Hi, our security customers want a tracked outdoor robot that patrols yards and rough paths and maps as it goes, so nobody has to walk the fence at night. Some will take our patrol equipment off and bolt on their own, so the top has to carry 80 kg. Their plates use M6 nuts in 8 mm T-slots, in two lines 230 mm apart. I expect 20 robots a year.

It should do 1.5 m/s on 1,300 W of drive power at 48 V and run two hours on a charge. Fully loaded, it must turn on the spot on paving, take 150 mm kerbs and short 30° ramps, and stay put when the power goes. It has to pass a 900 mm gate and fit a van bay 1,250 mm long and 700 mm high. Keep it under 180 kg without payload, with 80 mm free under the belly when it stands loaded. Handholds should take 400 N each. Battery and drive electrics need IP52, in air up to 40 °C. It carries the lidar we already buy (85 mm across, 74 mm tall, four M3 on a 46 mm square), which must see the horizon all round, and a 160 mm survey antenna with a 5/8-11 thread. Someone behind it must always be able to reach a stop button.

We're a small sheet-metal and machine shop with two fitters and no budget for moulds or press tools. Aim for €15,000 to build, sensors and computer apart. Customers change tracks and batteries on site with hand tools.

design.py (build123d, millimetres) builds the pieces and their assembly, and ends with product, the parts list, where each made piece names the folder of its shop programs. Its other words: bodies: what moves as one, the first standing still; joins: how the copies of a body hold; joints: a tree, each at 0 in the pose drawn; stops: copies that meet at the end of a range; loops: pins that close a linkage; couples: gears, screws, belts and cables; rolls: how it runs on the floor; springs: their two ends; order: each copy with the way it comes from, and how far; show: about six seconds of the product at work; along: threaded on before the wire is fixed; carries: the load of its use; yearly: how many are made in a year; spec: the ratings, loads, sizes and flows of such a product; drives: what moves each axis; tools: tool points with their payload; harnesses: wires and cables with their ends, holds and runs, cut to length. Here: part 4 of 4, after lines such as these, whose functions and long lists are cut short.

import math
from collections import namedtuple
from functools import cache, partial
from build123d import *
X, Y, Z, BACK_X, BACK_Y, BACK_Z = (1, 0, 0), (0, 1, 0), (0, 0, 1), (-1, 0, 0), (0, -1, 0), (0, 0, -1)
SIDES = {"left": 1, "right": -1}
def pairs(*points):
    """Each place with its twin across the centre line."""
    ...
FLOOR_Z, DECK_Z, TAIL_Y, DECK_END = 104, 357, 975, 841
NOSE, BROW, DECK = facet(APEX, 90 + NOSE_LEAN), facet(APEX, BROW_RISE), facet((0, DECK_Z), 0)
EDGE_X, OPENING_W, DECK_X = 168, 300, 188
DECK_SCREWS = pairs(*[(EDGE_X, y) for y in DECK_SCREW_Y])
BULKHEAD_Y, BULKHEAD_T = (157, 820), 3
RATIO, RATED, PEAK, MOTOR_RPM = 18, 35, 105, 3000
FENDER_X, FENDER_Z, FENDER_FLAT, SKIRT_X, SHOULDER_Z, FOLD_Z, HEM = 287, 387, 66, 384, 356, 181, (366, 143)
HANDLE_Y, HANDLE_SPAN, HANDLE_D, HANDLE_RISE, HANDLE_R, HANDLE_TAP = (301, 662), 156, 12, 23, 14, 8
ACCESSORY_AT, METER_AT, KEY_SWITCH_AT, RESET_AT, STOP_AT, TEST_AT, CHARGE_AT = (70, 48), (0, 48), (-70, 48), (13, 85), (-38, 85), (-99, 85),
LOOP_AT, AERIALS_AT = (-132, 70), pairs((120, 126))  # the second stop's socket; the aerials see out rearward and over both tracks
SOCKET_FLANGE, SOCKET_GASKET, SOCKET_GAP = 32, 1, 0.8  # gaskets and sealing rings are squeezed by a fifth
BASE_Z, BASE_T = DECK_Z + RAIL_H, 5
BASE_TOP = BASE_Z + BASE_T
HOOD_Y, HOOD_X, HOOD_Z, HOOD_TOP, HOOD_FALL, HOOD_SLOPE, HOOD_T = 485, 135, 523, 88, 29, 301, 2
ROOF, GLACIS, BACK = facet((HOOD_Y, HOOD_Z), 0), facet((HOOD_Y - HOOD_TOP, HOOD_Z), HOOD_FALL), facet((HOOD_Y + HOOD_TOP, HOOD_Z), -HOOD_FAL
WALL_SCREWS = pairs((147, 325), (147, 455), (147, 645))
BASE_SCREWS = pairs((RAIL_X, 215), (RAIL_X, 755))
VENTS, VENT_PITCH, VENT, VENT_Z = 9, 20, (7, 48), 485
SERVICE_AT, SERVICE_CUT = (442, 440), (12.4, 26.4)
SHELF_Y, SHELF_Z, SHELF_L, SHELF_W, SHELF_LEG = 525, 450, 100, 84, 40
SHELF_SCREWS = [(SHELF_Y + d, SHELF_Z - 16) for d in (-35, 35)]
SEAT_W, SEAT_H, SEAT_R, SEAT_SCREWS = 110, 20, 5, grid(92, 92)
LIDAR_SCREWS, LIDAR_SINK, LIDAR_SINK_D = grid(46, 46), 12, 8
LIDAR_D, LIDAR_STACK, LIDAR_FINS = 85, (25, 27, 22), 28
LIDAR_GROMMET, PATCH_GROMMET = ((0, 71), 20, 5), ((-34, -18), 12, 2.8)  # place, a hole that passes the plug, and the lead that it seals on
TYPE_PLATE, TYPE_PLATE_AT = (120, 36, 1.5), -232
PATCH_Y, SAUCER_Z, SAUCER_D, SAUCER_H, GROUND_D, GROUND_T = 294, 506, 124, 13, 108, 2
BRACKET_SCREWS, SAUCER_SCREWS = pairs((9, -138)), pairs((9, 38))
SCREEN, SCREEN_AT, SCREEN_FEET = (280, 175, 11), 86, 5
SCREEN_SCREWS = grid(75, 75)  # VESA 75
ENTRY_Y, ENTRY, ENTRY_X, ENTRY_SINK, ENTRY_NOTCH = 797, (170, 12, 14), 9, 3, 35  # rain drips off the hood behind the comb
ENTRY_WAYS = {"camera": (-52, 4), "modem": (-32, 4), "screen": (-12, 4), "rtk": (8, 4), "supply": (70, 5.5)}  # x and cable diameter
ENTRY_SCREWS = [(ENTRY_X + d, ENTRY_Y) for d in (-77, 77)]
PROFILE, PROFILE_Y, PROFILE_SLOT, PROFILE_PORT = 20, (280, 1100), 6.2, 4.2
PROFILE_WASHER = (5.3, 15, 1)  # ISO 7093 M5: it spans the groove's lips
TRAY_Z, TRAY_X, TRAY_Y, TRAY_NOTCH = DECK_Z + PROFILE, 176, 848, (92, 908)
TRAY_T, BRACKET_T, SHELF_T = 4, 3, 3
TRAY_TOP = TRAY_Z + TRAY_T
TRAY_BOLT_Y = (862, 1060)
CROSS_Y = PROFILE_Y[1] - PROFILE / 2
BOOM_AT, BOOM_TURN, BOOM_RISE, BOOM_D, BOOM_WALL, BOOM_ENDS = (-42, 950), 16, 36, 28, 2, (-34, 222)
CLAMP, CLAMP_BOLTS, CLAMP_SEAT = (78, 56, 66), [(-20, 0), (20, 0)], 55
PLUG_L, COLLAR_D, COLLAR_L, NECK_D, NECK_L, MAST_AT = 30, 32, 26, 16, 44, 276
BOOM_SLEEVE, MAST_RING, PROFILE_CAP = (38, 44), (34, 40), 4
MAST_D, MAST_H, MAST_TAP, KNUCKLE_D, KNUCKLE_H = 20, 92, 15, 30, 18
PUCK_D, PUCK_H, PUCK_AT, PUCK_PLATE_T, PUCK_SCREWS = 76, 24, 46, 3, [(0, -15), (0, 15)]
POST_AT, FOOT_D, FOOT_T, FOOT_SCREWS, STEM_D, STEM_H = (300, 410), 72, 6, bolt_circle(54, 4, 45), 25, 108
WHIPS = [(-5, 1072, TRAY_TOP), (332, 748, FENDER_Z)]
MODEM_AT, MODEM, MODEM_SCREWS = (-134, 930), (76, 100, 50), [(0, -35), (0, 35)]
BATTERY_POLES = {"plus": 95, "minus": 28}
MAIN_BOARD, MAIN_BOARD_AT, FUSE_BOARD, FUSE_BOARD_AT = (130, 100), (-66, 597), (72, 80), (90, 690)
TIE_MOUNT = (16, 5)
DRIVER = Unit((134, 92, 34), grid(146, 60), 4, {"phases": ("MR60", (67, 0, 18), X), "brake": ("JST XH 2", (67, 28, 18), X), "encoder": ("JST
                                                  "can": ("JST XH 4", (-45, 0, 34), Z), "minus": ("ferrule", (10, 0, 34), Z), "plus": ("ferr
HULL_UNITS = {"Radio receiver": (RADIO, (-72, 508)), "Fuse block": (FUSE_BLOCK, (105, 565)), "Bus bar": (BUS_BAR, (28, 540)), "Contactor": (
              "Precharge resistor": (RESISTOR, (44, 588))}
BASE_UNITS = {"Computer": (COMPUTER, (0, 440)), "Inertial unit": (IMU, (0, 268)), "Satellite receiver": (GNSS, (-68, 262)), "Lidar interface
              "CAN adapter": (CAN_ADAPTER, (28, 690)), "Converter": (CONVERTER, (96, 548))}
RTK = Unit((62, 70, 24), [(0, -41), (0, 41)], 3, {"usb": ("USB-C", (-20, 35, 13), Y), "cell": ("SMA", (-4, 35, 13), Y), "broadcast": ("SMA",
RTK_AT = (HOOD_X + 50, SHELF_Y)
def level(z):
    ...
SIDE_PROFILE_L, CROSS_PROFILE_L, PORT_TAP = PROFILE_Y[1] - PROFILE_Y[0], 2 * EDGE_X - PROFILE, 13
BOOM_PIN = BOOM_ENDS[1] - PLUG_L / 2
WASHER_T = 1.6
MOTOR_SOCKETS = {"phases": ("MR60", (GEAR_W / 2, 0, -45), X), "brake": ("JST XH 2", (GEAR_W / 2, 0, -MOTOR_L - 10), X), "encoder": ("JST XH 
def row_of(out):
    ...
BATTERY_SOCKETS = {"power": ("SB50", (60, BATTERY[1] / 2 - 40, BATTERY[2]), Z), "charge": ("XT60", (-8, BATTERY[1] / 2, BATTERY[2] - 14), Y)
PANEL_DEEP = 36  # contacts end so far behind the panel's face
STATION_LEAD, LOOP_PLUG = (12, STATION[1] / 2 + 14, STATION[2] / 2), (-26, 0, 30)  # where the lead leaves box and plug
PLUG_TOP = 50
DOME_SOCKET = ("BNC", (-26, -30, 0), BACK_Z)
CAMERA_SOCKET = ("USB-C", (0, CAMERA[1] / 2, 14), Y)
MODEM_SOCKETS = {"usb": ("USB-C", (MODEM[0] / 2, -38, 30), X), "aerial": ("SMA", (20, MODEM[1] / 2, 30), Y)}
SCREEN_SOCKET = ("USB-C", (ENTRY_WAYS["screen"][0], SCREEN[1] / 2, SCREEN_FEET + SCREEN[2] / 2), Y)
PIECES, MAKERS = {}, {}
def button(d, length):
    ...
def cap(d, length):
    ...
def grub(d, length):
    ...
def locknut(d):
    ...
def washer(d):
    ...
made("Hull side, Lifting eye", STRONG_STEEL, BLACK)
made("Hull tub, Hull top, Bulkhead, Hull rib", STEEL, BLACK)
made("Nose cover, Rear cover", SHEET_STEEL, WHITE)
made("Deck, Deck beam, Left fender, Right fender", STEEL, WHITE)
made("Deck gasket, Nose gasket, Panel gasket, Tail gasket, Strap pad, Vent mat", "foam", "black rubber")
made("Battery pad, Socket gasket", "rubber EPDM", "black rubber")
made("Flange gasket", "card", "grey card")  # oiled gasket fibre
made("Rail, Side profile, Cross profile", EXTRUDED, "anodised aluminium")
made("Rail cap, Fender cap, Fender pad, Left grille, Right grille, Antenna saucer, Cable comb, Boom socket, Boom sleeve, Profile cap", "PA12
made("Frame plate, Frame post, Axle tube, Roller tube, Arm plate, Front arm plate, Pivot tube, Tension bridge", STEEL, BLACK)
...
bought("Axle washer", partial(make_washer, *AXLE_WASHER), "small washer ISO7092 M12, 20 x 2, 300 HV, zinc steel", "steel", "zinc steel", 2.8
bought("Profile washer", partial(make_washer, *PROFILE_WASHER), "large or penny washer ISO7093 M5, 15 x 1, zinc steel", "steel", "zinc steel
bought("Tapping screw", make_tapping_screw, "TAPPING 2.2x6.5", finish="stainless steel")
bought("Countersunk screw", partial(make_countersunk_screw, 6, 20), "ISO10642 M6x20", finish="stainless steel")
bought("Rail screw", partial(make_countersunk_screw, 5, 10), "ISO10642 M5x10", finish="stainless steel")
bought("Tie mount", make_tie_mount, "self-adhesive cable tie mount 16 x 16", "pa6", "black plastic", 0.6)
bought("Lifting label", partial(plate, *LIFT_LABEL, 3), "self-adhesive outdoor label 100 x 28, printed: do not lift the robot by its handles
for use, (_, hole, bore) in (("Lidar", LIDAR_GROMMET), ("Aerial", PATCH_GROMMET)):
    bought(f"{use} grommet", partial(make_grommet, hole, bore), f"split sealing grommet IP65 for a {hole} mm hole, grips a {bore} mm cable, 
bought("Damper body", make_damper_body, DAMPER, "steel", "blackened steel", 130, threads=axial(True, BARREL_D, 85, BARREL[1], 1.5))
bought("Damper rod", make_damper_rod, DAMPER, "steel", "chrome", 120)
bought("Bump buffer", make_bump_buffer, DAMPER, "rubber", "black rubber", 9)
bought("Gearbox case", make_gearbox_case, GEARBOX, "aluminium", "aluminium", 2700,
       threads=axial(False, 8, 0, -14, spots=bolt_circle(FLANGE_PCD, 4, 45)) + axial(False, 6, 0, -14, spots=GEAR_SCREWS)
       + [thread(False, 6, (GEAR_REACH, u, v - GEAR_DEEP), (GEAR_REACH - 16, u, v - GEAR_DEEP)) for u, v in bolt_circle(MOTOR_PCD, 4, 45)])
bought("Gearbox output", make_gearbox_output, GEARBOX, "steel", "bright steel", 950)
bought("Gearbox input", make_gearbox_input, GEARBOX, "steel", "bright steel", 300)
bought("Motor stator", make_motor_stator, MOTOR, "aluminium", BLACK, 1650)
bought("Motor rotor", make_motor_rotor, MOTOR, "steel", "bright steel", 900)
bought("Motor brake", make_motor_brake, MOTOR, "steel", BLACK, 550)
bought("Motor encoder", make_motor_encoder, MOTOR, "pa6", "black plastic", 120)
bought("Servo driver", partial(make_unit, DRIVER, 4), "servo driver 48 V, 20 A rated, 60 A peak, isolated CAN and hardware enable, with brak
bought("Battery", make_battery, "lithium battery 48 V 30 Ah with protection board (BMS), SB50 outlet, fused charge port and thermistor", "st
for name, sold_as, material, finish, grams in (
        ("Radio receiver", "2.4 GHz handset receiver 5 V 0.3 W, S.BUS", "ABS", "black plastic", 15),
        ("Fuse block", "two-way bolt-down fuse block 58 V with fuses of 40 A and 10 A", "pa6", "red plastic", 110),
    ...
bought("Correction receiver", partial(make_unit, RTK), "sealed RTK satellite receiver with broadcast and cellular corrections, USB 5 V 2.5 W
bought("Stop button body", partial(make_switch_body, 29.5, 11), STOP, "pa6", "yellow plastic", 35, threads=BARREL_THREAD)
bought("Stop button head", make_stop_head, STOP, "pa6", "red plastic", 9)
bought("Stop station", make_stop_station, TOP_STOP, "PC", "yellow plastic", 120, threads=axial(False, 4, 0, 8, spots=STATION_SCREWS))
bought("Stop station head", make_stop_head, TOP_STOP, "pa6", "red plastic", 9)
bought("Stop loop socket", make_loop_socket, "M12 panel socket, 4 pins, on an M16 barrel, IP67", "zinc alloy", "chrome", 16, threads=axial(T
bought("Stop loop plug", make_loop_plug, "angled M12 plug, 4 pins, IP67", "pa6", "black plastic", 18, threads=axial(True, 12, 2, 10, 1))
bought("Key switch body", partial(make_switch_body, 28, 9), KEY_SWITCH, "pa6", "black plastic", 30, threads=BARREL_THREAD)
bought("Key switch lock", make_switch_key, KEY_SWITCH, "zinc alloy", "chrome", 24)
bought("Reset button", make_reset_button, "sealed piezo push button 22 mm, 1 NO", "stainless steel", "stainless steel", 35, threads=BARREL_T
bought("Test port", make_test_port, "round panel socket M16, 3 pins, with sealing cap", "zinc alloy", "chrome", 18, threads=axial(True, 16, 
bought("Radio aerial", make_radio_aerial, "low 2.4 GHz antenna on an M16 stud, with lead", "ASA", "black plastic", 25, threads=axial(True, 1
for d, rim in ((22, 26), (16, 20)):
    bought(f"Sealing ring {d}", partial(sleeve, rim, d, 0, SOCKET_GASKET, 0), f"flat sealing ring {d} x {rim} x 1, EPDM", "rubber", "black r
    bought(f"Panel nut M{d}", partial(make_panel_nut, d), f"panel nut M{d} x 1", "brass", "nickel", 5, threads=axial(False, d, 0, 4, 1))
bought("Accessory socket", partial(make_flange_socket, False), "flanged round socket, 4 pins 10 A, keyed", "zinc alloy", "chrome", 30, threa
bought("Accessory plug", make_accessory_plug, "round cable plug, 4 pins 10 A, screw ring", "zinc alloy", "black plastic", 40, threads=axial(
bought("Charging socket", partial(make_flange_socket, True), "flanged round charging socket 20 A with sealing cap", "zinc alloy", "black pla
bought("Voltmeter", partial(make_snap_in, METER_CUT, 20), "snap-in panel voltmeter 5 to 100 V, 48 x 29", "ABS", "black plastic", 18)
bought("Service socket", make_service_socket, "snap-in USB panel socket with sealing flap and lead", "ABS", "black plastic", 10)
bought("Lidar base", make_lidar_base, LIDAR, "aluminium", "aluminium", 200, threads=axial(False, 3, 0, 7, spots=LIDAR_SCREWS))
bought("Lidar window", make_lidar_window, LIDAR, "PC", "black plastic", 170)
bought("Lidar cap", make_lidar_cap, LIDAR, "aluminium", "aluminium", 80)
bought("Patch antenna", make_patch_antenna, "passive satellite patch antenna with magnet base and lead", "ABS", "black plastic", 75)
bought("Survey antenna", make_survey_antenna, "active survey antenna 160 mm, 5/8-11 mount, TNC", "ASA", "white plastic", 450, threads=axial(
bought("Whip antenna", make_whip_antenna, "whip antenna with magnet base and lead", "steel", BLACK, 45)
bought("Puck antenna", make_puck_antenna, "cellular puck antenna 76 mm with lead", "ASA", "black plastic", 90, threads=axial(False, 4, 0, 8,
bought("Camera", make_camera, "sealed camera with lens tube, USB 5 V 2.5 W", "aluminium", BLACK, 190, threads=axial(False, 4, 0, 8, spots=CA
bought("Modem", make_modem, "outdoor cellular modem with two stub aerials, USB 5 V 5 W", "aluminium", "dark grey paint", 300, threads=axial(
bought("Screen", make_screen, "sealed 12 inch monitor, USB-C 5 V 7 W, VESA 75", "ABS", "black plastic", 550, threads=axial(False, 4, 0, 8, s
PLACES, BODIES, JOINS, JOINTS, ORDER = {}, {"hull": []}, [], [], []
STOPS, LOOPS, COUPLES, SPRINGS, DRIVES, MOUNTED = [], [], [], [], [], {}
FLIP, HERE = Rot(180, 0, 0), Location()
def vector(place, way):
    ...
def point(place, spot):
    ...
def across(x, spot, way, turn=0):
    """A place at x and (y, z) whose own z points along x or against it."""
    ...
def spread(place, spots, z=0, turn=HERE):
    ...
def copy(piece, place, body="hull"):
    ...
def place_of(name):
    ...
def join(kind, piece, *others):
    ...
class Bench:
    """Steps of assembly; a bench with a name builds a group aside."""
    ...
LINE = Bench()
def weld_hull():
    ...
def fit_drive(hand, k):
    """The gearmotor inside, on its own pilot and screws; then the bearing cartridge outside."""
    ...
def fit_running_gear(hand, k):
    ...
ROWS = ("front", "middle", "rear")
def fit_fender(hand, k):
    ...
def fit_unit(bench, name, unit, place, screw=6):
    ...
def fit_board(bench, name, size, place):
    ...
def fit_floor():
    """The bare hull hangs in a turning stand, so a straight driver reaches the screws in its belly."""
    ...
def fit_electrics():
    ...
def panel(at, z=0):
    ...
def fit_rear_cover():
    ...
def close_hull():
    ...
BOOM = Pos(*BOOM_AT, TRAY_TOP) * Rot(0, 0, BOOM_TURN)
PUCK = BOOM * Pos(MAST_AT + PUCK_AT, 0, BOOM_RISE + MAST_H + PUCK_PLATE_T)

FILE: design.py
def fit_tail():
    tail, middle, washer_t = Bench("tail frame"), DECK_Z + PROFILE / 2, PROFILE_WASHER[2]
    tail.fit("Cross profile", Pos(CROSS_PROFILE_L / 2, CROSS_Y, middle) * Rot(0, 0, 90))
    for k in SIDES.values():
        bar = tail.fit("Side profile", Pos(k * EDGE_X, PROFILE_Y[0], middle), way=(k, 0, 0))
        for y, turn in zip(PROFILE_Y, (90, -90)):
            join("glue", bar, tail.fit("Profile cap", Pos(k * EDGE_X, y, middle) * Rot(turn, 0, 0)))
        corner = across(k * (EDGE_X + PROFILE / 2), (CROSS_Y, middle), k)
        tail.fit("Profile washer", corner)
        tail.fit(button(5, 30), corner * Pos(0, 0, washer_t))
    tail.tie_mounts(bar, "station")
    tail.tie_mounts(tail.fit("Tail tray", Pos(0, 0, TRAY_Z)), "whip")
    bolts = pairs(*[(EDGE_X, y) for y in TRAY_BOLT_Y])
    tail.fit(button(5, 35), spread(level(TRAY_TOP), bolts))
    tail.fit("Profile washer", spread(DECK, bolts, 0, FLIP))
    tail.fit(locknut(5), spread(DECK, bolts, -washer_t, FLIP))
    tail.fit("Modem", Pos(*MODEM_AT, TRAY_TOP))
    tail.fit(button(4, 10), spread(Pos(*MODEM_AT, TRAY_Z), MODEM_SCREWS, 0, FLIP))

    boom, axis = Bench("boom"), BOOM * Pos(0, 0, BOOM_RISE)
    boom.fit("Boom socket", BOOM)
    boom.fit("Boom tube", axis, way=X, travel=90)
    tip = axis * Pos(BOOM_ENDS[1], 0, 0) * Rot(0, 90, 0)
    boom.fit("Boom sleeve", tip * Rot(0, 0, 180))
    boom.fit("Boom end", tip)
    boom.fit(button(5, 20), axis * Pos(BOOM_PIN, 0, BOOM_SLEEVE[0] / 2))
    mast = axis * Pos(MAST_AT, 0, 0)
    boom.fit("Mast", mast, way=X)
    boom.fit(grub(6, 10), mast * FLIP * Pos(0, 0, NECK_D / 2 - 0.1 + 10))
    boom.fit("Puck plate", mast * Pos(0, 0, MAST_H))
    boom.fit(button(6, 16), mast * Pos(0, 0, MAST_H + PUCK_PLATE_T))
    boom.fit("Puck antenna", PUCK)
    boom.fit(button(4, 8), spread(PUCK, PUCK_SCREWS, -PUCK_PLATE_T, FLIP))
    tail.take(boom)
    tail.fit(washer(6), spread(BOOM, CLAMP_BOLTS, CLAMP_SEAT))
    tail.fit(cap(6, 70), spread(BOOM, CLAMP_BOLTS, CLAMP_SEAT + WASHER_T), travel=100)
    tail.fit(locknut(6), spread(BOOM, CLAMP_BOLTS, -TRAY_T, FLIP))
    LINE.fit("Accessory plug", panel(ACCESSORY_AT, SOCKET_GAP))
    LINE.fit("Stop loop plug", panel(LOOP_AT, SOCKET_GAP), travel=20)
    LINE.take(tail, travel=100)
    LINE.fit("Profile washer", spread(level(TRAY_Z), DECK_SCREWS[2:]))
    LINE.fit(button(5, 40), spread(level(TRAY_Z), DECK_SCREWS[2:], washer_t))


def fit_housing():
    base = Bench("base plate")
    base.fit("Base plate", Pos(0, 0, BASE_Z))
    for name, (unit, at) in BASE_UNITS.items():
        fit_unit(base, name, unit, Pos(*at, BASE_TOP))
    fit_board(base, "Fuse board", FUSE_BOARD, Pos(*FUSE_BOARD_AT, BASE_TOP))
    LINE.take(base, travel=200)
    LINE.fit(button(6, 16), spread(level(BASE_TOP), BASE_SCREWS))
    LINE.fit("Cable comb", Pos(0, 0, BASE_TOP))
    LINE.fit(button(4, 16), spread(level(BASE_TOP + ENTRY[2] - ENTRY_SINK), ENTRY_SCREWS))

    shell = Bench("housing")
    hood = shell.fit("Hood", HERE)
    walls = [shell.fit(f"{hand.capitalize()} wall", HERE, way=(k, 0, 0)) for hand, k in SIDES.items()]
    join("weld", hood, *walls)  # TIG corner seams, dressed flush
    shell.clinch(4, hood, spread(GLACIS, BRACKET_SCREWS, -HOOD_T, FLIP))
    shell.clinch(4, walls[0], [across(HOOD_X - HOOD_T, spot, -1) for spot in SHELF_SCREWS])
    for wall, k in zip(walls, SIDES.values()):
        join("glue", wall, shell.fit("Vent mat", across(k * (HOOD_X - HOOD_T), (HOOD_Y, VENT_Z), -k), path=[(-k * 40, 0, 0), (0, 0, -160)]))
    shell.fit("Lidar grommet", ROOF.location * Pos(*LIDAR_GROMMET[0]))
    shell.fit("Aerial grommet", GLACIS.location * Pos(*PATCH_GROMMET[0]))
    join("snap", shell.fit("Service socket", across(HOOD_X, SERVICE_AT, 1)), walls[0])
    join("glue", hood, shell.fit("Type plate", GLACIS.location * Pos(0, TYPE_PLATE_AT)))
    bracket, saucer = Bench("antenna bracket"), Pos(0, PATCH_Y, SAUCER_Z)
    bracket.clinch(4, bracket.fit("Antenna bracket", HERE), spread(saucer, SAUCER_SCREWS, -BRACKET_T, FLIP))
    shell.take(bracket, travel=100)
    shell.fit(button(4, 8), spread(GLACIS, BRACKET_SCREWS, BRACKET_T))
    dish = shell.fit("Antenna saucer", saucer)
    shell.fit(button(4, 10), spread(saucer, SAUCER_SCREWS, 4))
    ground = shell.fit("Ground plate", saucer * Pos(0, 0, SAUCER_H - GROUND_T))
    join("glue", dish, ground)
    join("magnet", shell.fit("Patch antenna", saucer * Pos(0, 0, SAUCER_H)), ground)
    head, roof = Bench("lidar"), ROOF.location
    head.fit("Lidar seat", roof)
    head.put([copy(f"Lidar {part}", roof * Pos(0, 0, SEAT_H + sum(LIDAR_STACK[:i]))) for i, part in enumerate(("base", "window", "cap"))])
    head.fit(button(3, 12), spread(roof, LIDAR_SCREWS, LIDAR_SINK, FLIP))
    shell.take(head)
    shell.fit(button(5, 16), spread(roof, SEAT_SCREWS, -HOOD_T, FLIP), travel=180)
    screen = BACK.location * Pos(0, SCREEN_AT)
    shell.fit("Screen", screen)
    shell.fit(button(4, 8), spread(screen, SCREEN_SCREWS, -HOOD_T, FLIP), travel=180)
    receiver = Pos(*RTK_AT, SHELF_Z)
    shelf = Bench("receiver shelf")
    shelf.clinch(3, shelf.fit("Receiver shelf", HERE), spread(receiver, RTK.ears, -SHELF_T, FLIP))
    fit_unit(shelf, "Correction receiver", RTK, receiver, 8)
    shell.take(shelf, X)
    shell.fit(button(4, 8), [across(HOOD_X + SHELF_T, spot, 1) for spot in SHELF_SCREWS], travel=100)
    LINE.take(shell, travel=200)
    LINE.fit(button(4, 8), spread(level(BASE_TOP + HOOD_T), WALL_SCREWS), travel=40)


def fit_antennas():
    foot, stand = Pos(*POST_AT, FENDER_Z), Bench("antenna post")
    stand.fit("Antenna foot", foot)
    stand.fit("Antenna post", foot * Pos(0, 0, FOOT_T))
    stand.fit("Countersunk screw", foot * FLIP)
    LINE.take(stand, travel=250)
    LINE.fit(cap(5, 12), spread(foot, FOOT_SCREWS, FOOT_T), travel=250)
    LINE.fit("Survey antenna", foot * Pos(0, 0, FOOT_T + STEM_H), travel=130)
    for spot, steel in zip(WHIPS, ("Tail tray-1", "Left fender-1")):
        join("magnet", LINE.fit("Whip antenna", Pos(*spot), travel=250), steel)


weld_hull()
for hand, k in SIDES.items():
    fit_drive(hand, k)
fit_floor()
for hand, k in SIDES.items():
    fit_running_gear(hand, k)
    fit_fender(hand, k)
fit_electrics()
fit_rear_cover()
close_hull()
fit_tail()
fit_housing()
fit_antennas()


# ---------------------------------------------------------------- Wiring
# 48 V, 38 A: battery, SB50 plug and 16 mm2 to fuse block and bus bar; 40 A fuse, contactor and 10 mm2 to two servo drivers at 16 A each, three times that for seconds.
#   The main board first charges the drivers through 33 ohm, reads their voltage back, and closes the contactor at 90%; voltage that stays with the contactor open bars a start.
#   Each driver has three leads to its motor: phases, brake, encoder. CAN and an enable line come from the main board, isolated in the driver from its power return.
# 48 V, 7 A: 10 A fuse, main board. The key switches the logic (5 V 0.3 A, 3.3 V 0.2 A, radio, voltmeter) and the accessory switch.
#   The radio has a coax lead to each of two aerials on the control panel.
#   Both stop buttons lie in series in two loops. One feeds the contactor's coil and the precharge; the other carries the drivers' enable, without which
#   their bridges and brake outputs are off and the spring brakes close. Either loop alone stops the robot, and so does pulling the second button's plug.
# 48 V, 6.25 A: accessory socket with CAN, fuse board, converter.
# 24 V, 5 A: converter, computer with its USB loads (2.8 A, 4 A fuse), lidar interface and lidar (2 A fuse).
# 5 V from the computer's USB sockets: inertial unit, both satellite receivers, CAN adapter, camera, modem, screen.
HARNESSES = []
# The leads to lidar, patch antenna and service socket have slack, so that the housing lifts far enough to unplug them.
CUTTING_LIST = {
    "Battery leads": [195, 107, 195, 94], "Main link": [76], "Contactor coil": [55, 90], "Precharge link": [60], "Top stop": [120, 77],
    "Left phases": [62, 195], "Right phases": [62, 195], "Left radio aerial": [280, 145, 295], "Right radio aerial": [280, 145, 140],
    "Left driver plus": [185], "Left driver minus": [205],
    "Left driver bus": [255], "Left brake": [170], "Left encoder": [160],
    "Right driver plus": [215], "Right driver minus": [235], "Right driver bus": [170], "Right brake": [190],
    "Right encoder": [140], "Board supply": [125, 90], "Radio": [80],
    "Panel": [185, 225, 110, 90, 80, 85, 155, 185], "Accessory outlet": [135, 115, 245], "Charging": [310, 150, 180], "Equipment supply": [115, 215],
    "Converter": [105], "Computer supply": [170], "Lidar supply": [195], "Adapter bus": [90], "Lidar network": [110], "Adapter data": [140],
    "Inertial unit data": [165], "Satellite receiver data": [290], "Service socket data": [280], "Screen data": [295, 200], "Modem data": [290, 130],
    "Camera data": [290, 270, 310], "Correction receiver data": [290, 425], "Lidar lead": [380], "Patch aerial": [350],
    "Survey aerial": [320, 53, 360], "Broadcast aerial": [305], "Cellular aerial": [250, 380], "Modem aerial": [250, 245],
}
USB, THIN_COAX = {"kind": "black USB cable", "d": 4, "amps": 1.5}, {"kind": "coax RG174", "d": 2.8}
UNITS = {name: unit for name, (unit, _) in {**HULL_UNITS, **BASE_UNITS}.items()} | {"Servo driver": DRIVER, "Correction receiver": RTK}


def mouth(name, plug, at, out, **more):
    place = place_of(name)
    return {"on": name, "by": plug, "at": point(place, at), "out": vector(place, out), "row": vector(place, Z if plug.startswith("ring") else row_of(out)), **more}


def port(piece, socket_name, number=1, **more):
    return mouth(f"{piece}-{number}", *UNITS[piece].sockets[socket_name], **more)


def header(piece, reference, **more):
    return {"board": f"{piece} board-1", "ref": reference, **more}


def tie(piece, at, along=Y):
    return {"tie": piece, "at": at, "along": along}


def mount(name, d):
    return tie(MOUNTED[name], point(place_of(MOUNTED[name]), (0, 0, TIE_MOUNT[1] + d / 2)), vector(place_of(MOUNTED[name]), Y))


def harness(name, after, ends, holds, runs, wires=(), cables=()):
    """Each run is its stops in turn and its cover; the free lengths come from the cutting list."""
    lengths = iter(CUTTING_LIST.get(name, []))
    spaced = lambda via: [item for stop in via[:-1] for item in ([stop, next(lengths, 0)] if isinstance(stop, str) else [stop])] + via[-1:]
    HARNESSES.append({"name": name, **({"after": after} if after else {}), "ends": ends, "holds": holds, "wires": wires, "cables": cables,
                      "runs": [{"via": spaced(via), **({"cover": cover} if cover else {})} for via, cover in runs]})


def lead(name, after, a, way, b, wires=(), cable=None, cover=None):
    """One run from end a to end b; the way lists points and holds."""
    stops = [f"hold {i}" if isinstance(stop, dict) else stop for i, stop in enumerate(way)]
    harness(name, after, {"a": a, "b": b}, {label: stop for label, stop in zip(stops, way) if isinstance(stop, dict)}, [(["a", *stops, "b"], cover)],
            [[net, f"a.{first}", f"b.{second}", size, amps] for net, first, second, size, amps in wires], [{**cable, "from": "a", "to": "b"}] if cable else [])


def straight(size, amps, **nets):
    """Pin to pin, each net in its colour."""
    return [(net, pin, pin, f"{size} {colour}", amps) for pin, (net, colour) in enumerate(nets.items(), 1)]


def wire_drives():
    hull, heavy = partial(lead, after="@battery strap"), partial(straight, "10 mm2 silicone")
    harness("Battery leads", "@battery strap", {"pack": mouth("Battery-1", *BATTERY_SOCKETS["power"]), "fuse": port("Fuse block", "in"), "bar": port("Bus bar", "in")},
            {pole: mount(pole, 7.6) for pole in BATTERY_POLES},
            [(["pack", (80, 452, 332), (94, 478, 295), "plus", (102, 488, 146), "fuse"], None), (["pack", (42, 452, 332), (29, 478, 295), "minus", (28, 481, 142), "bar"], None)],
            [["BATTERY", "pack.2", "fuse.1", "16 mm2 silicone red", 38], ["GND", "pack.1", "bar.1", "16 mm2 silicone black", 38]])
    hull("Main link", a=port("Fuse block", "main"), way=[(120, 624, 142), (104, 630, 162)], b=port("Contactor", "in"), wires=heavy(32, MAIN="red"))
    ways = {"left": ([(44, 650, 182), (62, 632, 232), (105, 602, 268)], [(58, 534, 144), (72, 550, 215), (108, 568, 267)], [(-20, 546, 170), (20, 520, 235), (105, 515, 268)]),
            "right": ([(0, 618, 180), (-60, 606, 240), (-110, 600, 268)], [(1, 552, 148), (-30, 572, 220), (-105, 570, 267)], [(-105, 540, 200), (-112, 518, 260)])}
    for n, (hand, k) in enumerate(SIDES.items(), 1):
        side, (plus, minus, can), driver = hand.capitalize(), ways[hand], partial(port, "Servo driver", number=n)
        motor = lambda part, name: mouth(f"Motor {part}-{n}", *MOTOR_SOCKETS[name])
        hull(f"{side} driver plus", a=port("Contactor", hand), way=plus, b=driver("plus"), wires=heavy(16, DRIVE="red"))
        hull(f"{side} driver minus", a=port("Bus bar", hand), way=minus, b=driver("minus"), wires=heavy(16, GND="black"))
        hull(f"{side} driver bus", a=header("Main", f"J{2 + n}"), way=can, b=driver("can"), cover="twisted",
             wires=straight("AWG24", 0.05, DRIVE_H="yellow", DRIVE_L="blue", GND="black", ENABLE="white"))
        hull(f"{side} phases", a=driver("phases"), way=[mount(hand, 8.5), (k * 135, 778, 284), (k * 80, 789, 250)], b=motor("stator", "phases"), cover="braid",
             wires=straight("AWG14 silicone", 17, U="yellow", V="green", W="blue"))
        hull(f"{side} brake", a=driver("brake"), way=[(k * 142, 680, driver("brake")["at"][2]), (k * 88, 712, 245)], b=motor("brake", "brake"), cover="twisted",
             wires=straight("AWG22", 0.3, BRAKE="red", BRAKE_RETURN="black"))
        hull(f"{side} encoder", a=driver("encoder"), way=[(k * 140, 654, driver("encoder")["at"][2]), (k * 86, 676, 240)], b=motor("encoder", "encoder"), cover="twisted",
             wires=straight("AWG26", 0.1, ENC_5V="red", ENC_0V="black", A="green", A_NOT="yellow", B="blue", B_NOT="white", INDEX="orange", INDEX_NOT="brown"))
        lead(f"{side} radio aerial", "@rear cover", a=mouth(f"Radio aerial-{n}", "lead", (0, 0, -12), BACK_Z), b=port("Radio receiver", hand), cable=THIN_COAX,
             way=[(k * 120, 890, 250), (k * 120, 820, 252), (k * 138, 765, 205), mount(f"{hand} aerial rear", 3), mount(f"{hand} aerial front", 3), (k * 145, 514, 182), *[(0, 506, 188)] * (k > 0)])
    harness("Board supply", "@battery strap", {"board": header("Main", "J1"), "fuse": port("Fuse block", "aux"), "bar": port("Bus bar", "aux")}, {},
            [(["board", (8, 600, 166), (55, 590, 142), "fuse"], None), (["board", (-10, 592, 162), (-2, 570, 138), "bar"], None)],
            [["+48V", "fuse.1", "board.1", "AWG16 red", 7], ["GND", "bar.1", "board.2", "AWG16 black", 7]])
    harness("Contactor coil", "@battery strap", {"board": header("Main", "J2"), "coil": port("Contactor", "coil"), "resistor": port("Precharge resistor", "in")}, {},
            [(["board", (4, 630, 152), "coil"], None), (["board", (4, 612, 156), (26, 592, 148), "resistor"], None)],
            [["PRECHARGE", "board.1", "resistor.1", "AWG22 orange", 0.1], ["STOP", "board.2", "coil.1", "AWG22 red", 0.1], ["COIL", "board.3", "coil.2", "AWG22 black", 0.1]])
    hull("Precharge link", a=port("Precharge resistor", "out"), way=[(48, 588, 156)], b=port("Contactor", "precharge"), wires=straight("AWG14 silicone", 0.1, DRIVE="red"))
    hull("Radio", a=header("Main", "J5"), way=[(-72, 532, 158)], b=port("Radio receiver", "bus"), wires=straight("AWG26", 0.1, **{"SBUS": "white", "+5V": "red", "GND": "black"}), cover="twisted")


def wire_panel():
    """The leads are soldered to the rear cover on the bench, and plugged in once it is on."""
    tabs = lambda piece, deep=PANEL_DEEP: mouth(f"{piece}-1", "solder", (0, 0, -deep), BACK_Z, pitch=4, after=f"{piece}-1")
    pins = [("KEY", "key.1", "red"), ("VSW", "key.2", "orange"), ("VSW", "stop.1", "orange"), ("VSW", "meter.1", "orange"), ("GND", "meter.2", "black"), ("STOP", "loop.2", "brown"), ("GND", "reset.2", "black"),
            ("ARMED", "stop.3", "violet"), ("RESET", "reset.1", "white"), ("TXD", "test.1", "green"), ("RXD", "test.2", "grey"), ("GND", "test.3", "black"), ("ENABLE", "loop.4", "blue")]
    links = [["STOP_LOOP", "stop.2", "loop.1", "AWG22 brown", 0.3], ["ENABLE_LOOP", "stop.4", "loop.3", "AWG22 blue", 0.05]]
    fittings = {"key": tabs("Key switch body"), "stop": tabs("Stop button body"), "reset": tabs("Reset button"), "meter": tabs("Voltmeter", 20), "test": tabs("Test port", 14),
                "loop": tabs("Stop loop socket", 14)}
    harness("Panel", "@rear cover", {"board": header("Main", "J7"), **fittings}, {"floor": mount("panel", 7), "bar": tie("Bulkhead-2", (0, BULKHEAD_Y[1] + 5.5, 243), Z)},
            [(["board", (-75, 640, 170), (-30, 652, 160), (-20, 680, 124), "floor", (-16, 790, 122), (-3, 828, 175), "bar"], "braid"), *[(["bar", end], None) for end in fittings]],
            [[net, f"board.{pin}", end, f"AWG22 {colour}", 0.3] for pin, (net, end, colour) in enumerate(pins, 1)] + links)
    cores = [[net, str(pin), str(pin), colour, 0.3] for pin, (net, colour) in enumerate((("STOP_LOOP", "brown"), ("STOP", "white"), ("ENABLE_LOOP", "blue"), ("ENABLE", "black")), 1)]
    lead("Top stop", "@tail frame", mouth("Stop station-1", "lead", STATION_LEAD, Y), [(-225, 828, 394), mount("station", 4.5), (-184, 906, 350)],
         {**mouth("Stop loop socket-1", "M12 4", LOOP_PLUG, BACK_X), "drawn": "Stop loop plug-1"}, cable={"kind": "4x0.34 black PUR cable", "d": 4.5, "cores": cores})
    lead("Accessory outlet", "@rear cover", header("Main", "J6"), [(-32, 640, 152), (12, 664, 135), mount("accessory", 5), mount("accessory rear", 5), (22, 862, 150), (34, 850, 250)],
         tabs("Accessory socket", 16), ACCESSORY_PINS, cover="twisted")
    lead("Charging", "@rear cover", mouth("Battery-1", *BATTERY_SOCKETS["charge"]), [(0, 590, 250), (2, 660, 180), mount("charge", 8), mount("charge rear", 8), (0, 900, 160)],
         tabs("Charging socket", 16), straight("AWG14 silicone", 10, CHARGE="red", CHARGE_RETURN="black"), cover="braid")


ACCESSORY_PINS = [("ACC", 1, 1, "AWG18 red", 6.25), ("GND", 2, 2, "AWG18 black", 6.25), ("CAN_H", 3, 3, "AWG22 yellow", 0.05), ("CAN_L", 4, 4, "AWG22 blue", 0.05)]


def wire_equipment():
    inside, computer, rtk = partial(lead, after="@base plate"), partial(port, "Computer"), partial(port, "Correction receiver")
    comb = lambda name: {"by": "Cable comb-1", "at": (ENTRY_WAYS[name][0], ENTRY_Y, BASE_TOP + ENTRY_WAYS[name][1] / 2 + 0.1), "along": Y, "after": "Cable comb-1"}
    plug = {**mouth("Accessory socket-1", "M23 4", (0, 0, PLUG_TOP), Z), "drawn": "Accessory plug-1"}
    inside("Equipment supply", a=header("Fuse", "J1"), way=[(88, 728, 421), (76, 762, 392), comb("supply"), (70, 845, 390), (72, 885, 428), (72, 925, 415)], b=plug, wires=ACCESSORY_PINS, cover="sleeve")
    inside("Converter", a=header("Fuse", "J2"), way=[(101, 645, 428), (97, 612, 406)], b=port("Converter", "leads"),
           wires=[("FUSED", 1, 1, "AWG18 red", 2.7), ("GND", 2, 2, "AWG18 black", 2.7), ("GND", 4, 3, "AWG18 black", 5), ("+24V", 5, 4, "AWG18 yellow", 5)])
    inside("Computer supply", a=header("Fuse", "J3"), way=[(68, 642, 428), (54, 575, 400)], b=computer("power"), wires=straight("AWG20", 2.8, COMPUTER="red", GND="black"), cover="twisted")
    inside("Lidar supply", a=header("Fuse", "J4"), way=[(40, 684, 428), (-40, 668, 432), (-76, 659, 430)], b=port("Lidar interface", "power"), wires=straight("AWG22", 0.9, LIDAR="red", GND="black"), cover="twisted")
    inside("Adapter bus", a=header("Fuse", "J5"), way=[(54, 722, 416), (34, 738, 400)], b=port("CAN adapter", "can"), wires=straight("AWG24", 0.05, CAN_H="yellow", CAN_L="blue", GND="black"), cover="twisted")
    inside("Lidar network", a=computer("lidar"), way=[(-66, 562, 410)], b=port("Lidar interface", "net"), cable={"kind": "Cat6 patch cable", "d": 4})
    for name, socket_name, way, far in (
            ("Adapter", "can", [(28, 582, 412)], port("CAN adapter", "usb")),
            ("Inertial unit", "imu", [(20, 328, 388), (68, 300, 386)], port("Inertial unit", "usb")),
            ("Satellite receiver", "gnss", [(-75, 335, 386), (-116, 290, 384), (-114, 205, 384), (-80, 180, 386)], port("Satellite receiver", "usb")),
            ("Service socket", "service", [(62, 334, 414), (86, 365, 435), (84, 420, 442)], mouth("Service socket-1", "lead", (0, 0, -20), BACK_Z)),
            ("Screen", "screen", [comb("screen"), (-12, 835, 383), (-12, 856, 410), (-12, 815, 432)], mouth("Screen-1", *SCREEN_SOCKET, after="@housing")),
            ("Modem", "modem", [comb("modem"), (-34, 850, 390), (-48, 884, 405)], mouth("Modem-1", *MODEM_SOCKETS["usb"])),
            ("Camera", "camera", [comb("camera"), (-70, 836, 384), (-150, 836, 394), (-220, 800, 396), mount("camera", 4), (-229, 600, 392), (-290, 520, 396)], mouth("Camera-1", *CAMERA_SOCKET)),
            ("Correction receiver", "rtk", [comb("rtk"), (22, 836, 390), (75, 828, 408), (150, 780, 405), (166, 680, 425), (165, 610, 460)], rtk("usb", after="@housing"))):
        inside(f"{name} data", a=computer(socket_name), way=way, b=far, cable=USB)
    through = lambda plane, grommet: [point(plane.location, (*grommet[0], z)) for z in (4, -8)]
    inside("Lidar lead", a=mouth("Lidar base-1", "lead", (0, LIDAR_D / 2, 14), Y), way=[*through(ROOF, LIDAR_GROMMET), (-20, 548, 465), (-85, 535, 428), (-110, 565, 396)],
           b=port("Lidar interface", "head"), cable={"kind": "black Cat6 lidar cable", "d": 5, "amps": 0.9})
    inside("Patch aerial", a=mouth("Patch antenna-1", "lead", (-12, 23, 9), Y), way=[(-26, 358, 536), *through(GLACIS, PATCH_GROMMET), (-40, 375, 460), (-50, 335, 402)],
           b=port("Satellite receiver", "aerial"), cable=THIN_COAX)
    grips = {name: tie("Handle-2", point(place_of("Handle-2"), (-HANDLE_D / 2 - 3.5, y, HANDLE_RISE))) for name, y in (("front", -58), ("rear", -5))}
    harness("Survey aerial", None, {"dome": mouth("Survey antenna-1", *DOME_SOCKET), "receiver": rtk("dome")}, grips,
            [(["dome", (270, 388, 428), (272, 445, 402), (325, 520, 392), "front"], None), (["front", "rear"], "white spiral"),
             (["rear", (350, 712, 396), (300, 727, 399), (240, 722, 404), (210, 640, 450), "receiver"], None)], cables=[{"kind": "coax RG58", "d": 5, "from": "dome", "to": "receiver"}])
    lead("Broadcast aerial", None, mouth("Whip antenna-2", "lead", (-15, 0, 4), BACK_X), [(245, 760, 391), (202, 705, 415), (194, 610, 460)], rtk("broadcast"), cable=THIN_COAX)
    lead("Cellular aerial", None, mouth("Whip antenna-1", "lead", (15, 0, 4), X), [(110, 1045, 384), mount("whip", 3), (178, 790, 396), (182, 690, 418), (181, 610, 460)], rtk("cell"), cable=THIN_COAX)
    boom = tie("Boom tube-1", point(BOOM, (140, BOOM_D / 2 + 1.5, BOOM_RISE)), vector(BOOM, X))
    lead("Modem aerial", None, mouth("Puck antenna-1", "lead", (0, 0, 0), BACK_Z), [(262, 1042, 470), (215, 1046, 432), (143, 1027, 418), boom, (20, 1010, 440), (-70, 1028, 420), (-108, 1018, 410)],
         mouth("Modem-1", *MODEM_SOCKETS["aerial"]), cable=THIN_COAX)


wire_drives()
wire_panel()
wire_equipment()


def leg(turned_to, seconds, bump=None, steady=True):
    move = {f"{hand} sprocket": turned_to for hand in SIDES}
    move.update({f"{hand} {row} arm": 12 * (row == bump) for hand in SIDES for row in ROWS})
    return {"move": move, "seconds": seconds, "steady": steady}


SHOW = [{"move": {"key": 90}, "seconds": 0.4}, leg(120, 0.7), *[leg(240 + 120 * i, 0.6, row) for i, row in enumerate((*ROWS, None))], leg(720, 0.7),
        leg(360, 1.6, steady=False), {"move": {"top stop button": 5}, "seconds": 0.3}]


def copies(piece):
    shape = MAKERS[piece]()
    return [place * shape for place in PLACES[piece]]


if __name__ == "__main__":
    assembly = Compound(children=[
        *copies("Hull side"),  # Hull side
        *copies("Hull tub"),  # Hull tub
        *copies("Hull top"),  # Hull top
        *copies("Bulkhead"),  # Bulkhead
        *copies("Hull rib"),  # Hull rib
        *copies("Lifting eye"),  # Lifting eye
        *copies("Nose cover"),  # Nose cover
        *copies("Rear cover"),  # Rear cover
        *copies("Deck"),  # Deck
        *copies("Deck beam"),  # Deck beam
        *copies("Left fender"),  # Left fender
        *copies("Right fender"),  # Right fender
        *copies("Deck gasket"),  # Deck gasket
        *copies("Nose gasket"),  # Nose gasket
        *copies("Panel gasket"),  # Panel gasket
        *copies("Tail gasket"),  # Tail gasket
        *copies("Strap pad"),  # Strap pad
        *copies("Vent mat"),  # Vent mat
        *copies("Battery pad"),  # Battery pad
        *copies("Socket gasket"),  # Socket gasket
        *copies("Flange gasket"),  # Flange gasket
        *copies("Rail"),  # Rail
        *copies("Side profile"),  # Side profile
        *copies("Cross profile"),  # Cross profile
        *copies("Rail cap"),  # Rail cap
        *copies("Fender cap"),  # Fender cap
        *copies("Fender pad"),  # Fender pad
        *copies("Left grille"),  # Left grille
        *copies("Right grille"),  # Right grille
        *copies("Antenna saucer"),  # Antenna saucer
        *copies("Cable comb"),  # Cable comb
        *copies("Boom socket"),  # Boom socket
        *copies("Boom sleeve"),  # Boom sleeve
        *copies("Profile cap"),  # Profile cap
        *copies("Frame plate"),  # Frame plate
        *copies("Frame post"),  # Frame post
        *copies("Axle tube"),  # Axle tube
        *copies("Roller tube"),  # Roller tube
        *copies("Arm plate"),  # Arm plate
        *copies("Front arm plate"),  # Front arm plate
        *copies("Pivot tube"),  # Pivot tube
        *copies("Tension bridge"),  # Tension bridge
        *copies("Axle"),  # Axle
        *copies("Skirt post"),  # Skirt post

        *copies("Pivot pin"),  # Pivot pin
        *copies("Track skid"),  # Track skid
        *copies("Eye sleeve"),  # Eye sleeve
        *copies("Eye pin"),  # Eye pin
        *copies("Idler block"),  # Idler block
        *copies("Bearing housing"),  # Bearing housing
        *copies("Idler collar"),  # Idler collar
        *copies("Eye spacer"),  # Eye spacer
        *copies("Drive shaft"),  # Drive shaft
        *copies("Sprocket disc"),  # Sprocket disc
        *copies("Road wheel"),  # Road wheel
        *copies("Idler wheel"),  # Idler wheel
        *copies("Approach wheel"),  # Approach wheel
        *copies("Carrier roller"),  # Carrier roller
        *copies("Sprocket half"),  # Sprocket half
        *copies("Coil spring"),  # Coil spring
        *copies("Preload ring"),  # Preload ring
        *copies("Handle"),  # Handle
        *copies("Name plate"),  # Name plate
        *copies("Lifting label"),  # Lifting label
        *copies("Type plate"),  # Type plate
        *copies("Battery tray"),  # Battery tray
        *copies("Battery strap"),  # Battery strap
        *copies("Ground plate"),  # Ground plate
        *copies("Tail tray"),  # Tail tray
        *copies("Bearing spacer"),  # Bearing spacer
        *copies("Electrics plate"),  # Electrics plate
        *copies("Base plate"),  # Base plate
        *copies("Lidar seat"),  # Lidar seat
        *copies("Antenna foot"),  # Antenna foot
        *copies("Boom end"),  # Boom end
        *copies("Antenna post"),  # Antenna post
        *copies("Boom tube"),  # Boom tube
        *copies("Mast"),  # Mast
        *copies("Puck plate"),  # Puck plate
        *copies("Hood"),  # Hood
        *copies("Left wall"),  # Left wall
        *copies("Right wall"),  # Right wall
        *copies("Receiver shelf"),  # Receiver shelf
        *copies("Antenna bracket"),  # Antenna bracket
        *copies("Main board"),  # Main board
        *copies("Fuse board"),  # Fuse board
        *copies("Track"),  # Track
        *copies("Left edge trim"),  # Left edge trim
        *copies("Right edge trim"),  # Right edge trim
        *copies("Wheel bearing inner"),  # Wheel bearing inner
        *copies("Wheel bearing outer"),  # Wheel bearing outer
        *copies("Drive bearing inner"),  # Drive bearing inner
        *copies("Drive bearing outer"),  # Drive bearing outer
        *copies("Wheel circlip"),  # Wheel circlip
        *copies("Housing circlip"),  # Housing circlip
        *copies("Shaft circlip"),  # Shaft circlip
        *copies("Pivot bush"),  # Pivot bush
        *copies("Shaft seal"),  # Shaft seal
        *copies("Shaft key"),  # Shaft key
        *copies("Flange bolt"),  # Flange bolt
        *copies("Slot nut"),  # Slot nut
        *copies("Standoff"),  # Standoff
        *copies("Tension stud"),  # Tension stud
        *copies("Tension nut"),  # Tension nut
        *copies("Axle washer"),  # Axle washer
        *copies("Profile washer"),  # Profile washer
        *copies("Tapping screw"),  # Tapping screw
        *copies("Countersunk screw"),  # Countersunk screw
        *copies("Tie mount"),  # Tie mount
        *copies("Lidar grommet"),  # Lidar grommet
        *copies("Aerial grommet"),  # Aerial grommet
        *copies("Damper body"),  # Damper body
        *copies("Damper rod"),  # Damper rod
        *copies("Bump buffer"),  # Bump buffer
        *copies("Gearbox case"),  # Gearbox case
        *copies("Gearbox output"),  # Gearbox output
        *copies("Gearbox input"),  # Gearbox input
        *copies("Motor stator"),  # Motor stator
        *copies("Motor rotor"),  # Motor rotor
        *copies("Motor brake"),  # Motor brake
        *copies("Motor encoder"),  # Motor encoder
        *copies("Servo driver"),  # Servo driver
        *copies("Battery"),  # Battery
        *copies("Radio receiver"),  # Radio receiver
        *copies("Fuse block"),  # Fuse block
        *copies("Bus bar"),  # Bus bar
        *copies("Contactor"),  # Contactor
        *copies("Precharge resistor"),  # Precharge resistor
        *copies("Computer"),  # Computer
        *copies("Inertial unit"),  # Inertial unit
        *copies("Satellite receiver"),  # Satellite receiver
        *copies("Lidar interface"),  # Lidar interface
        *copies("CAN adapter"),  # CAN adapter
        *copies("Converter"),  # Converter
        *copies("Correction receiver"),  # Correction receiver
        *copies("Stop button body"),  # Stop button body
        *copies("Stop button head"),  # Stop button head
        *copies("Stop station"),  # Stop station
        *copies("Stop station head"),  # Stop station head
        *copies("Stop loop socket"),  # Stop loop socket
        *copies("Stop loop plug"),  # Stop loop plug
        *copies("Key switch body"),  # Key switch body
        *copies("Key switch lock"),  # Key switch lock
        *copies("Reset button"),  # Reset button
        *copies("Test port"),  # Test port
        *copies("Radio aerial"),  # Radio aerial
        *copies("Sealing ring 22"),  # Sealing ring 22
        *copies("Panel nut M22"),  # Panel nut M22
        *copies("Sealing ring 16"),  # Sealing ring 16
        *copies("Panel nut M16"),  # Panel nut M16
        *copies("Accessory socket"),  # Accessory socket
        *copies("Accessory plug"),  # Accessory plug
        *copies("Charging socket"),  # Charging socket
        *copies("Voltmeter"),  # Voltmeter
        *copies("Service socket"),  # Service socket
        *copies("Lidar base"),  # Lidar base
        *copies("Lidar window"),  # Lidar window
        *copies("Lidar cap"),  # Lidar cap
        *copies("Patch antenna"),  # Patch antenna
        *copies("Survey antenna"),  # Survey antenna
        *copies("Whip antenna"),  # Whip antenna
        *copies("Puck antenna"),  # Puck antenna
        *copies("Camera"),  # Camera
        *copies("Modem"),  # Modem
        *copies("Screen"),  # Screen
        *copies("Spacer rivet nut"),  # Spacer rivet nut
        *copies("Long rivet nut"),  # Long rivet nut
        *copies("Cap screw M6x20"),  # Cap screw M6x20
        *copies("Button screw M6x16"),  # Button screw M6x16
        *copies("Cap screw M8x25"),  # Cap screw M8x25
        *copies("Button screw M3x6"),  # Button screw M3x6
        *copies("Button screw M4x6"),  # Button screw M4x6
        *copies("Button screw M5x8"),  # Button screw M5x8
        *copies("Clinch nut M5"),  # Clinch nut M5
        *copies("Set screw M4x6"),  # Set screw M4x6
        *copies("Cap screw M8x65"),  # Cap screw M8x65
        *copies("Locknut M8"),  # Locknut M8
        *copies("Cap screw M8x90"),  # Cap screw M8x90
        *copies("Button screw M10x20"),  # Button screw M10x20
        *copies("Locknut M12"),  # Locknut M12
        *copies("Washer M8"),  # Washer M8
        *copies("Cap screw M8x120"),  # Cap screw M8x120
        *copies("Clinch nut M4"),  # Clinch nut M4
        *copies("Button screw M4x8"),  # Button screw M4x8
        *copies("Button screw M6x12"),  # Button screw M6x12
        *copies("Blind clinch nut M3"),  # Blind clinch nut M3
        *copies("Button screw M3x8"),  # Button screw M3x8
        *copies("Button screw M5x20"),  # Button screw M5x20
        *copies("Blind clinch nut M5"),  # Blind clinch nut M5
        *copies("Rail screw"),  # Rail screw
        *copies("Button screw M5x16"),  # Button screw M5x16
        *copies("Button screw M5x30"),  # Button screw M5x30
        *copies("Button screw M5x35"),  # Button screw M5x35
        *copies("Locknut M5"),  # Locknut M5
        *copies("Button screw M4x10"),  # Button screw M4x10
        *copies("Set screw M6x10"),  # Set screw M6x10
        *copies("Washer M6"),  # Washer M6
        *copies("Cap screw M6x70"),  # Cap screw M6x70
        *copies("Locknut M6"),  # Locknut M6
        *copies("Button screw M5x40"),  # Button screw M5x40
        *copies("Button screw M4x16"),  # Button screw M4x16
        *copies("Button screw M3x12"),  # Button screw M3x12
        *copies("Clinch nut M3"),  # Clinch nut M3
        *copies("Cap screw M5x12"),  # Cap screw M5x12
    ])

product = {
    "name": "Tracked outdoor patrol robot",
    "yearly": 20,
    "pieces": PIECES,
    "bodies": BODIES,
    "joins": JOINS,
    "joints": JOINTS,
    "stops": STOPS,
    "loops": LOOPS,
    "couples": COUPLES,
    "springs": SPRINGS,
    "drives": DRIVES,
    "rolls": {"along": BACK_Y, "wheels": [["left rear wheel outer", "Road wheel-6"]], "driven_by": "left rear wheel outer"},
    # The chassis is rated for 80 kg on its rails
    "tools": [{"on": "Base plate-1", "at": (0, HOOD_Y, BASE_TOP), "payload_kg": 80}],
    "carries": [{"on": ["Rail-1", "Rail-2"], "newtons": 785}],
    "harnesses": HARNESSES,
    "order": ORDER,
    "show": SHOW,
    "spec": {"size": [781, 1104, 617], "grams": 150000, "volts": 48, "watts": 1300, "ip": 52,
             "loads": [{"on": "Handle-1", "newtons": 400, "way": Z}, {"on": "Lifting eye-1", "newtons": 1275, "way": Z}, {"joint": "left sprocket", "newton_metres": PEAK}]},
}
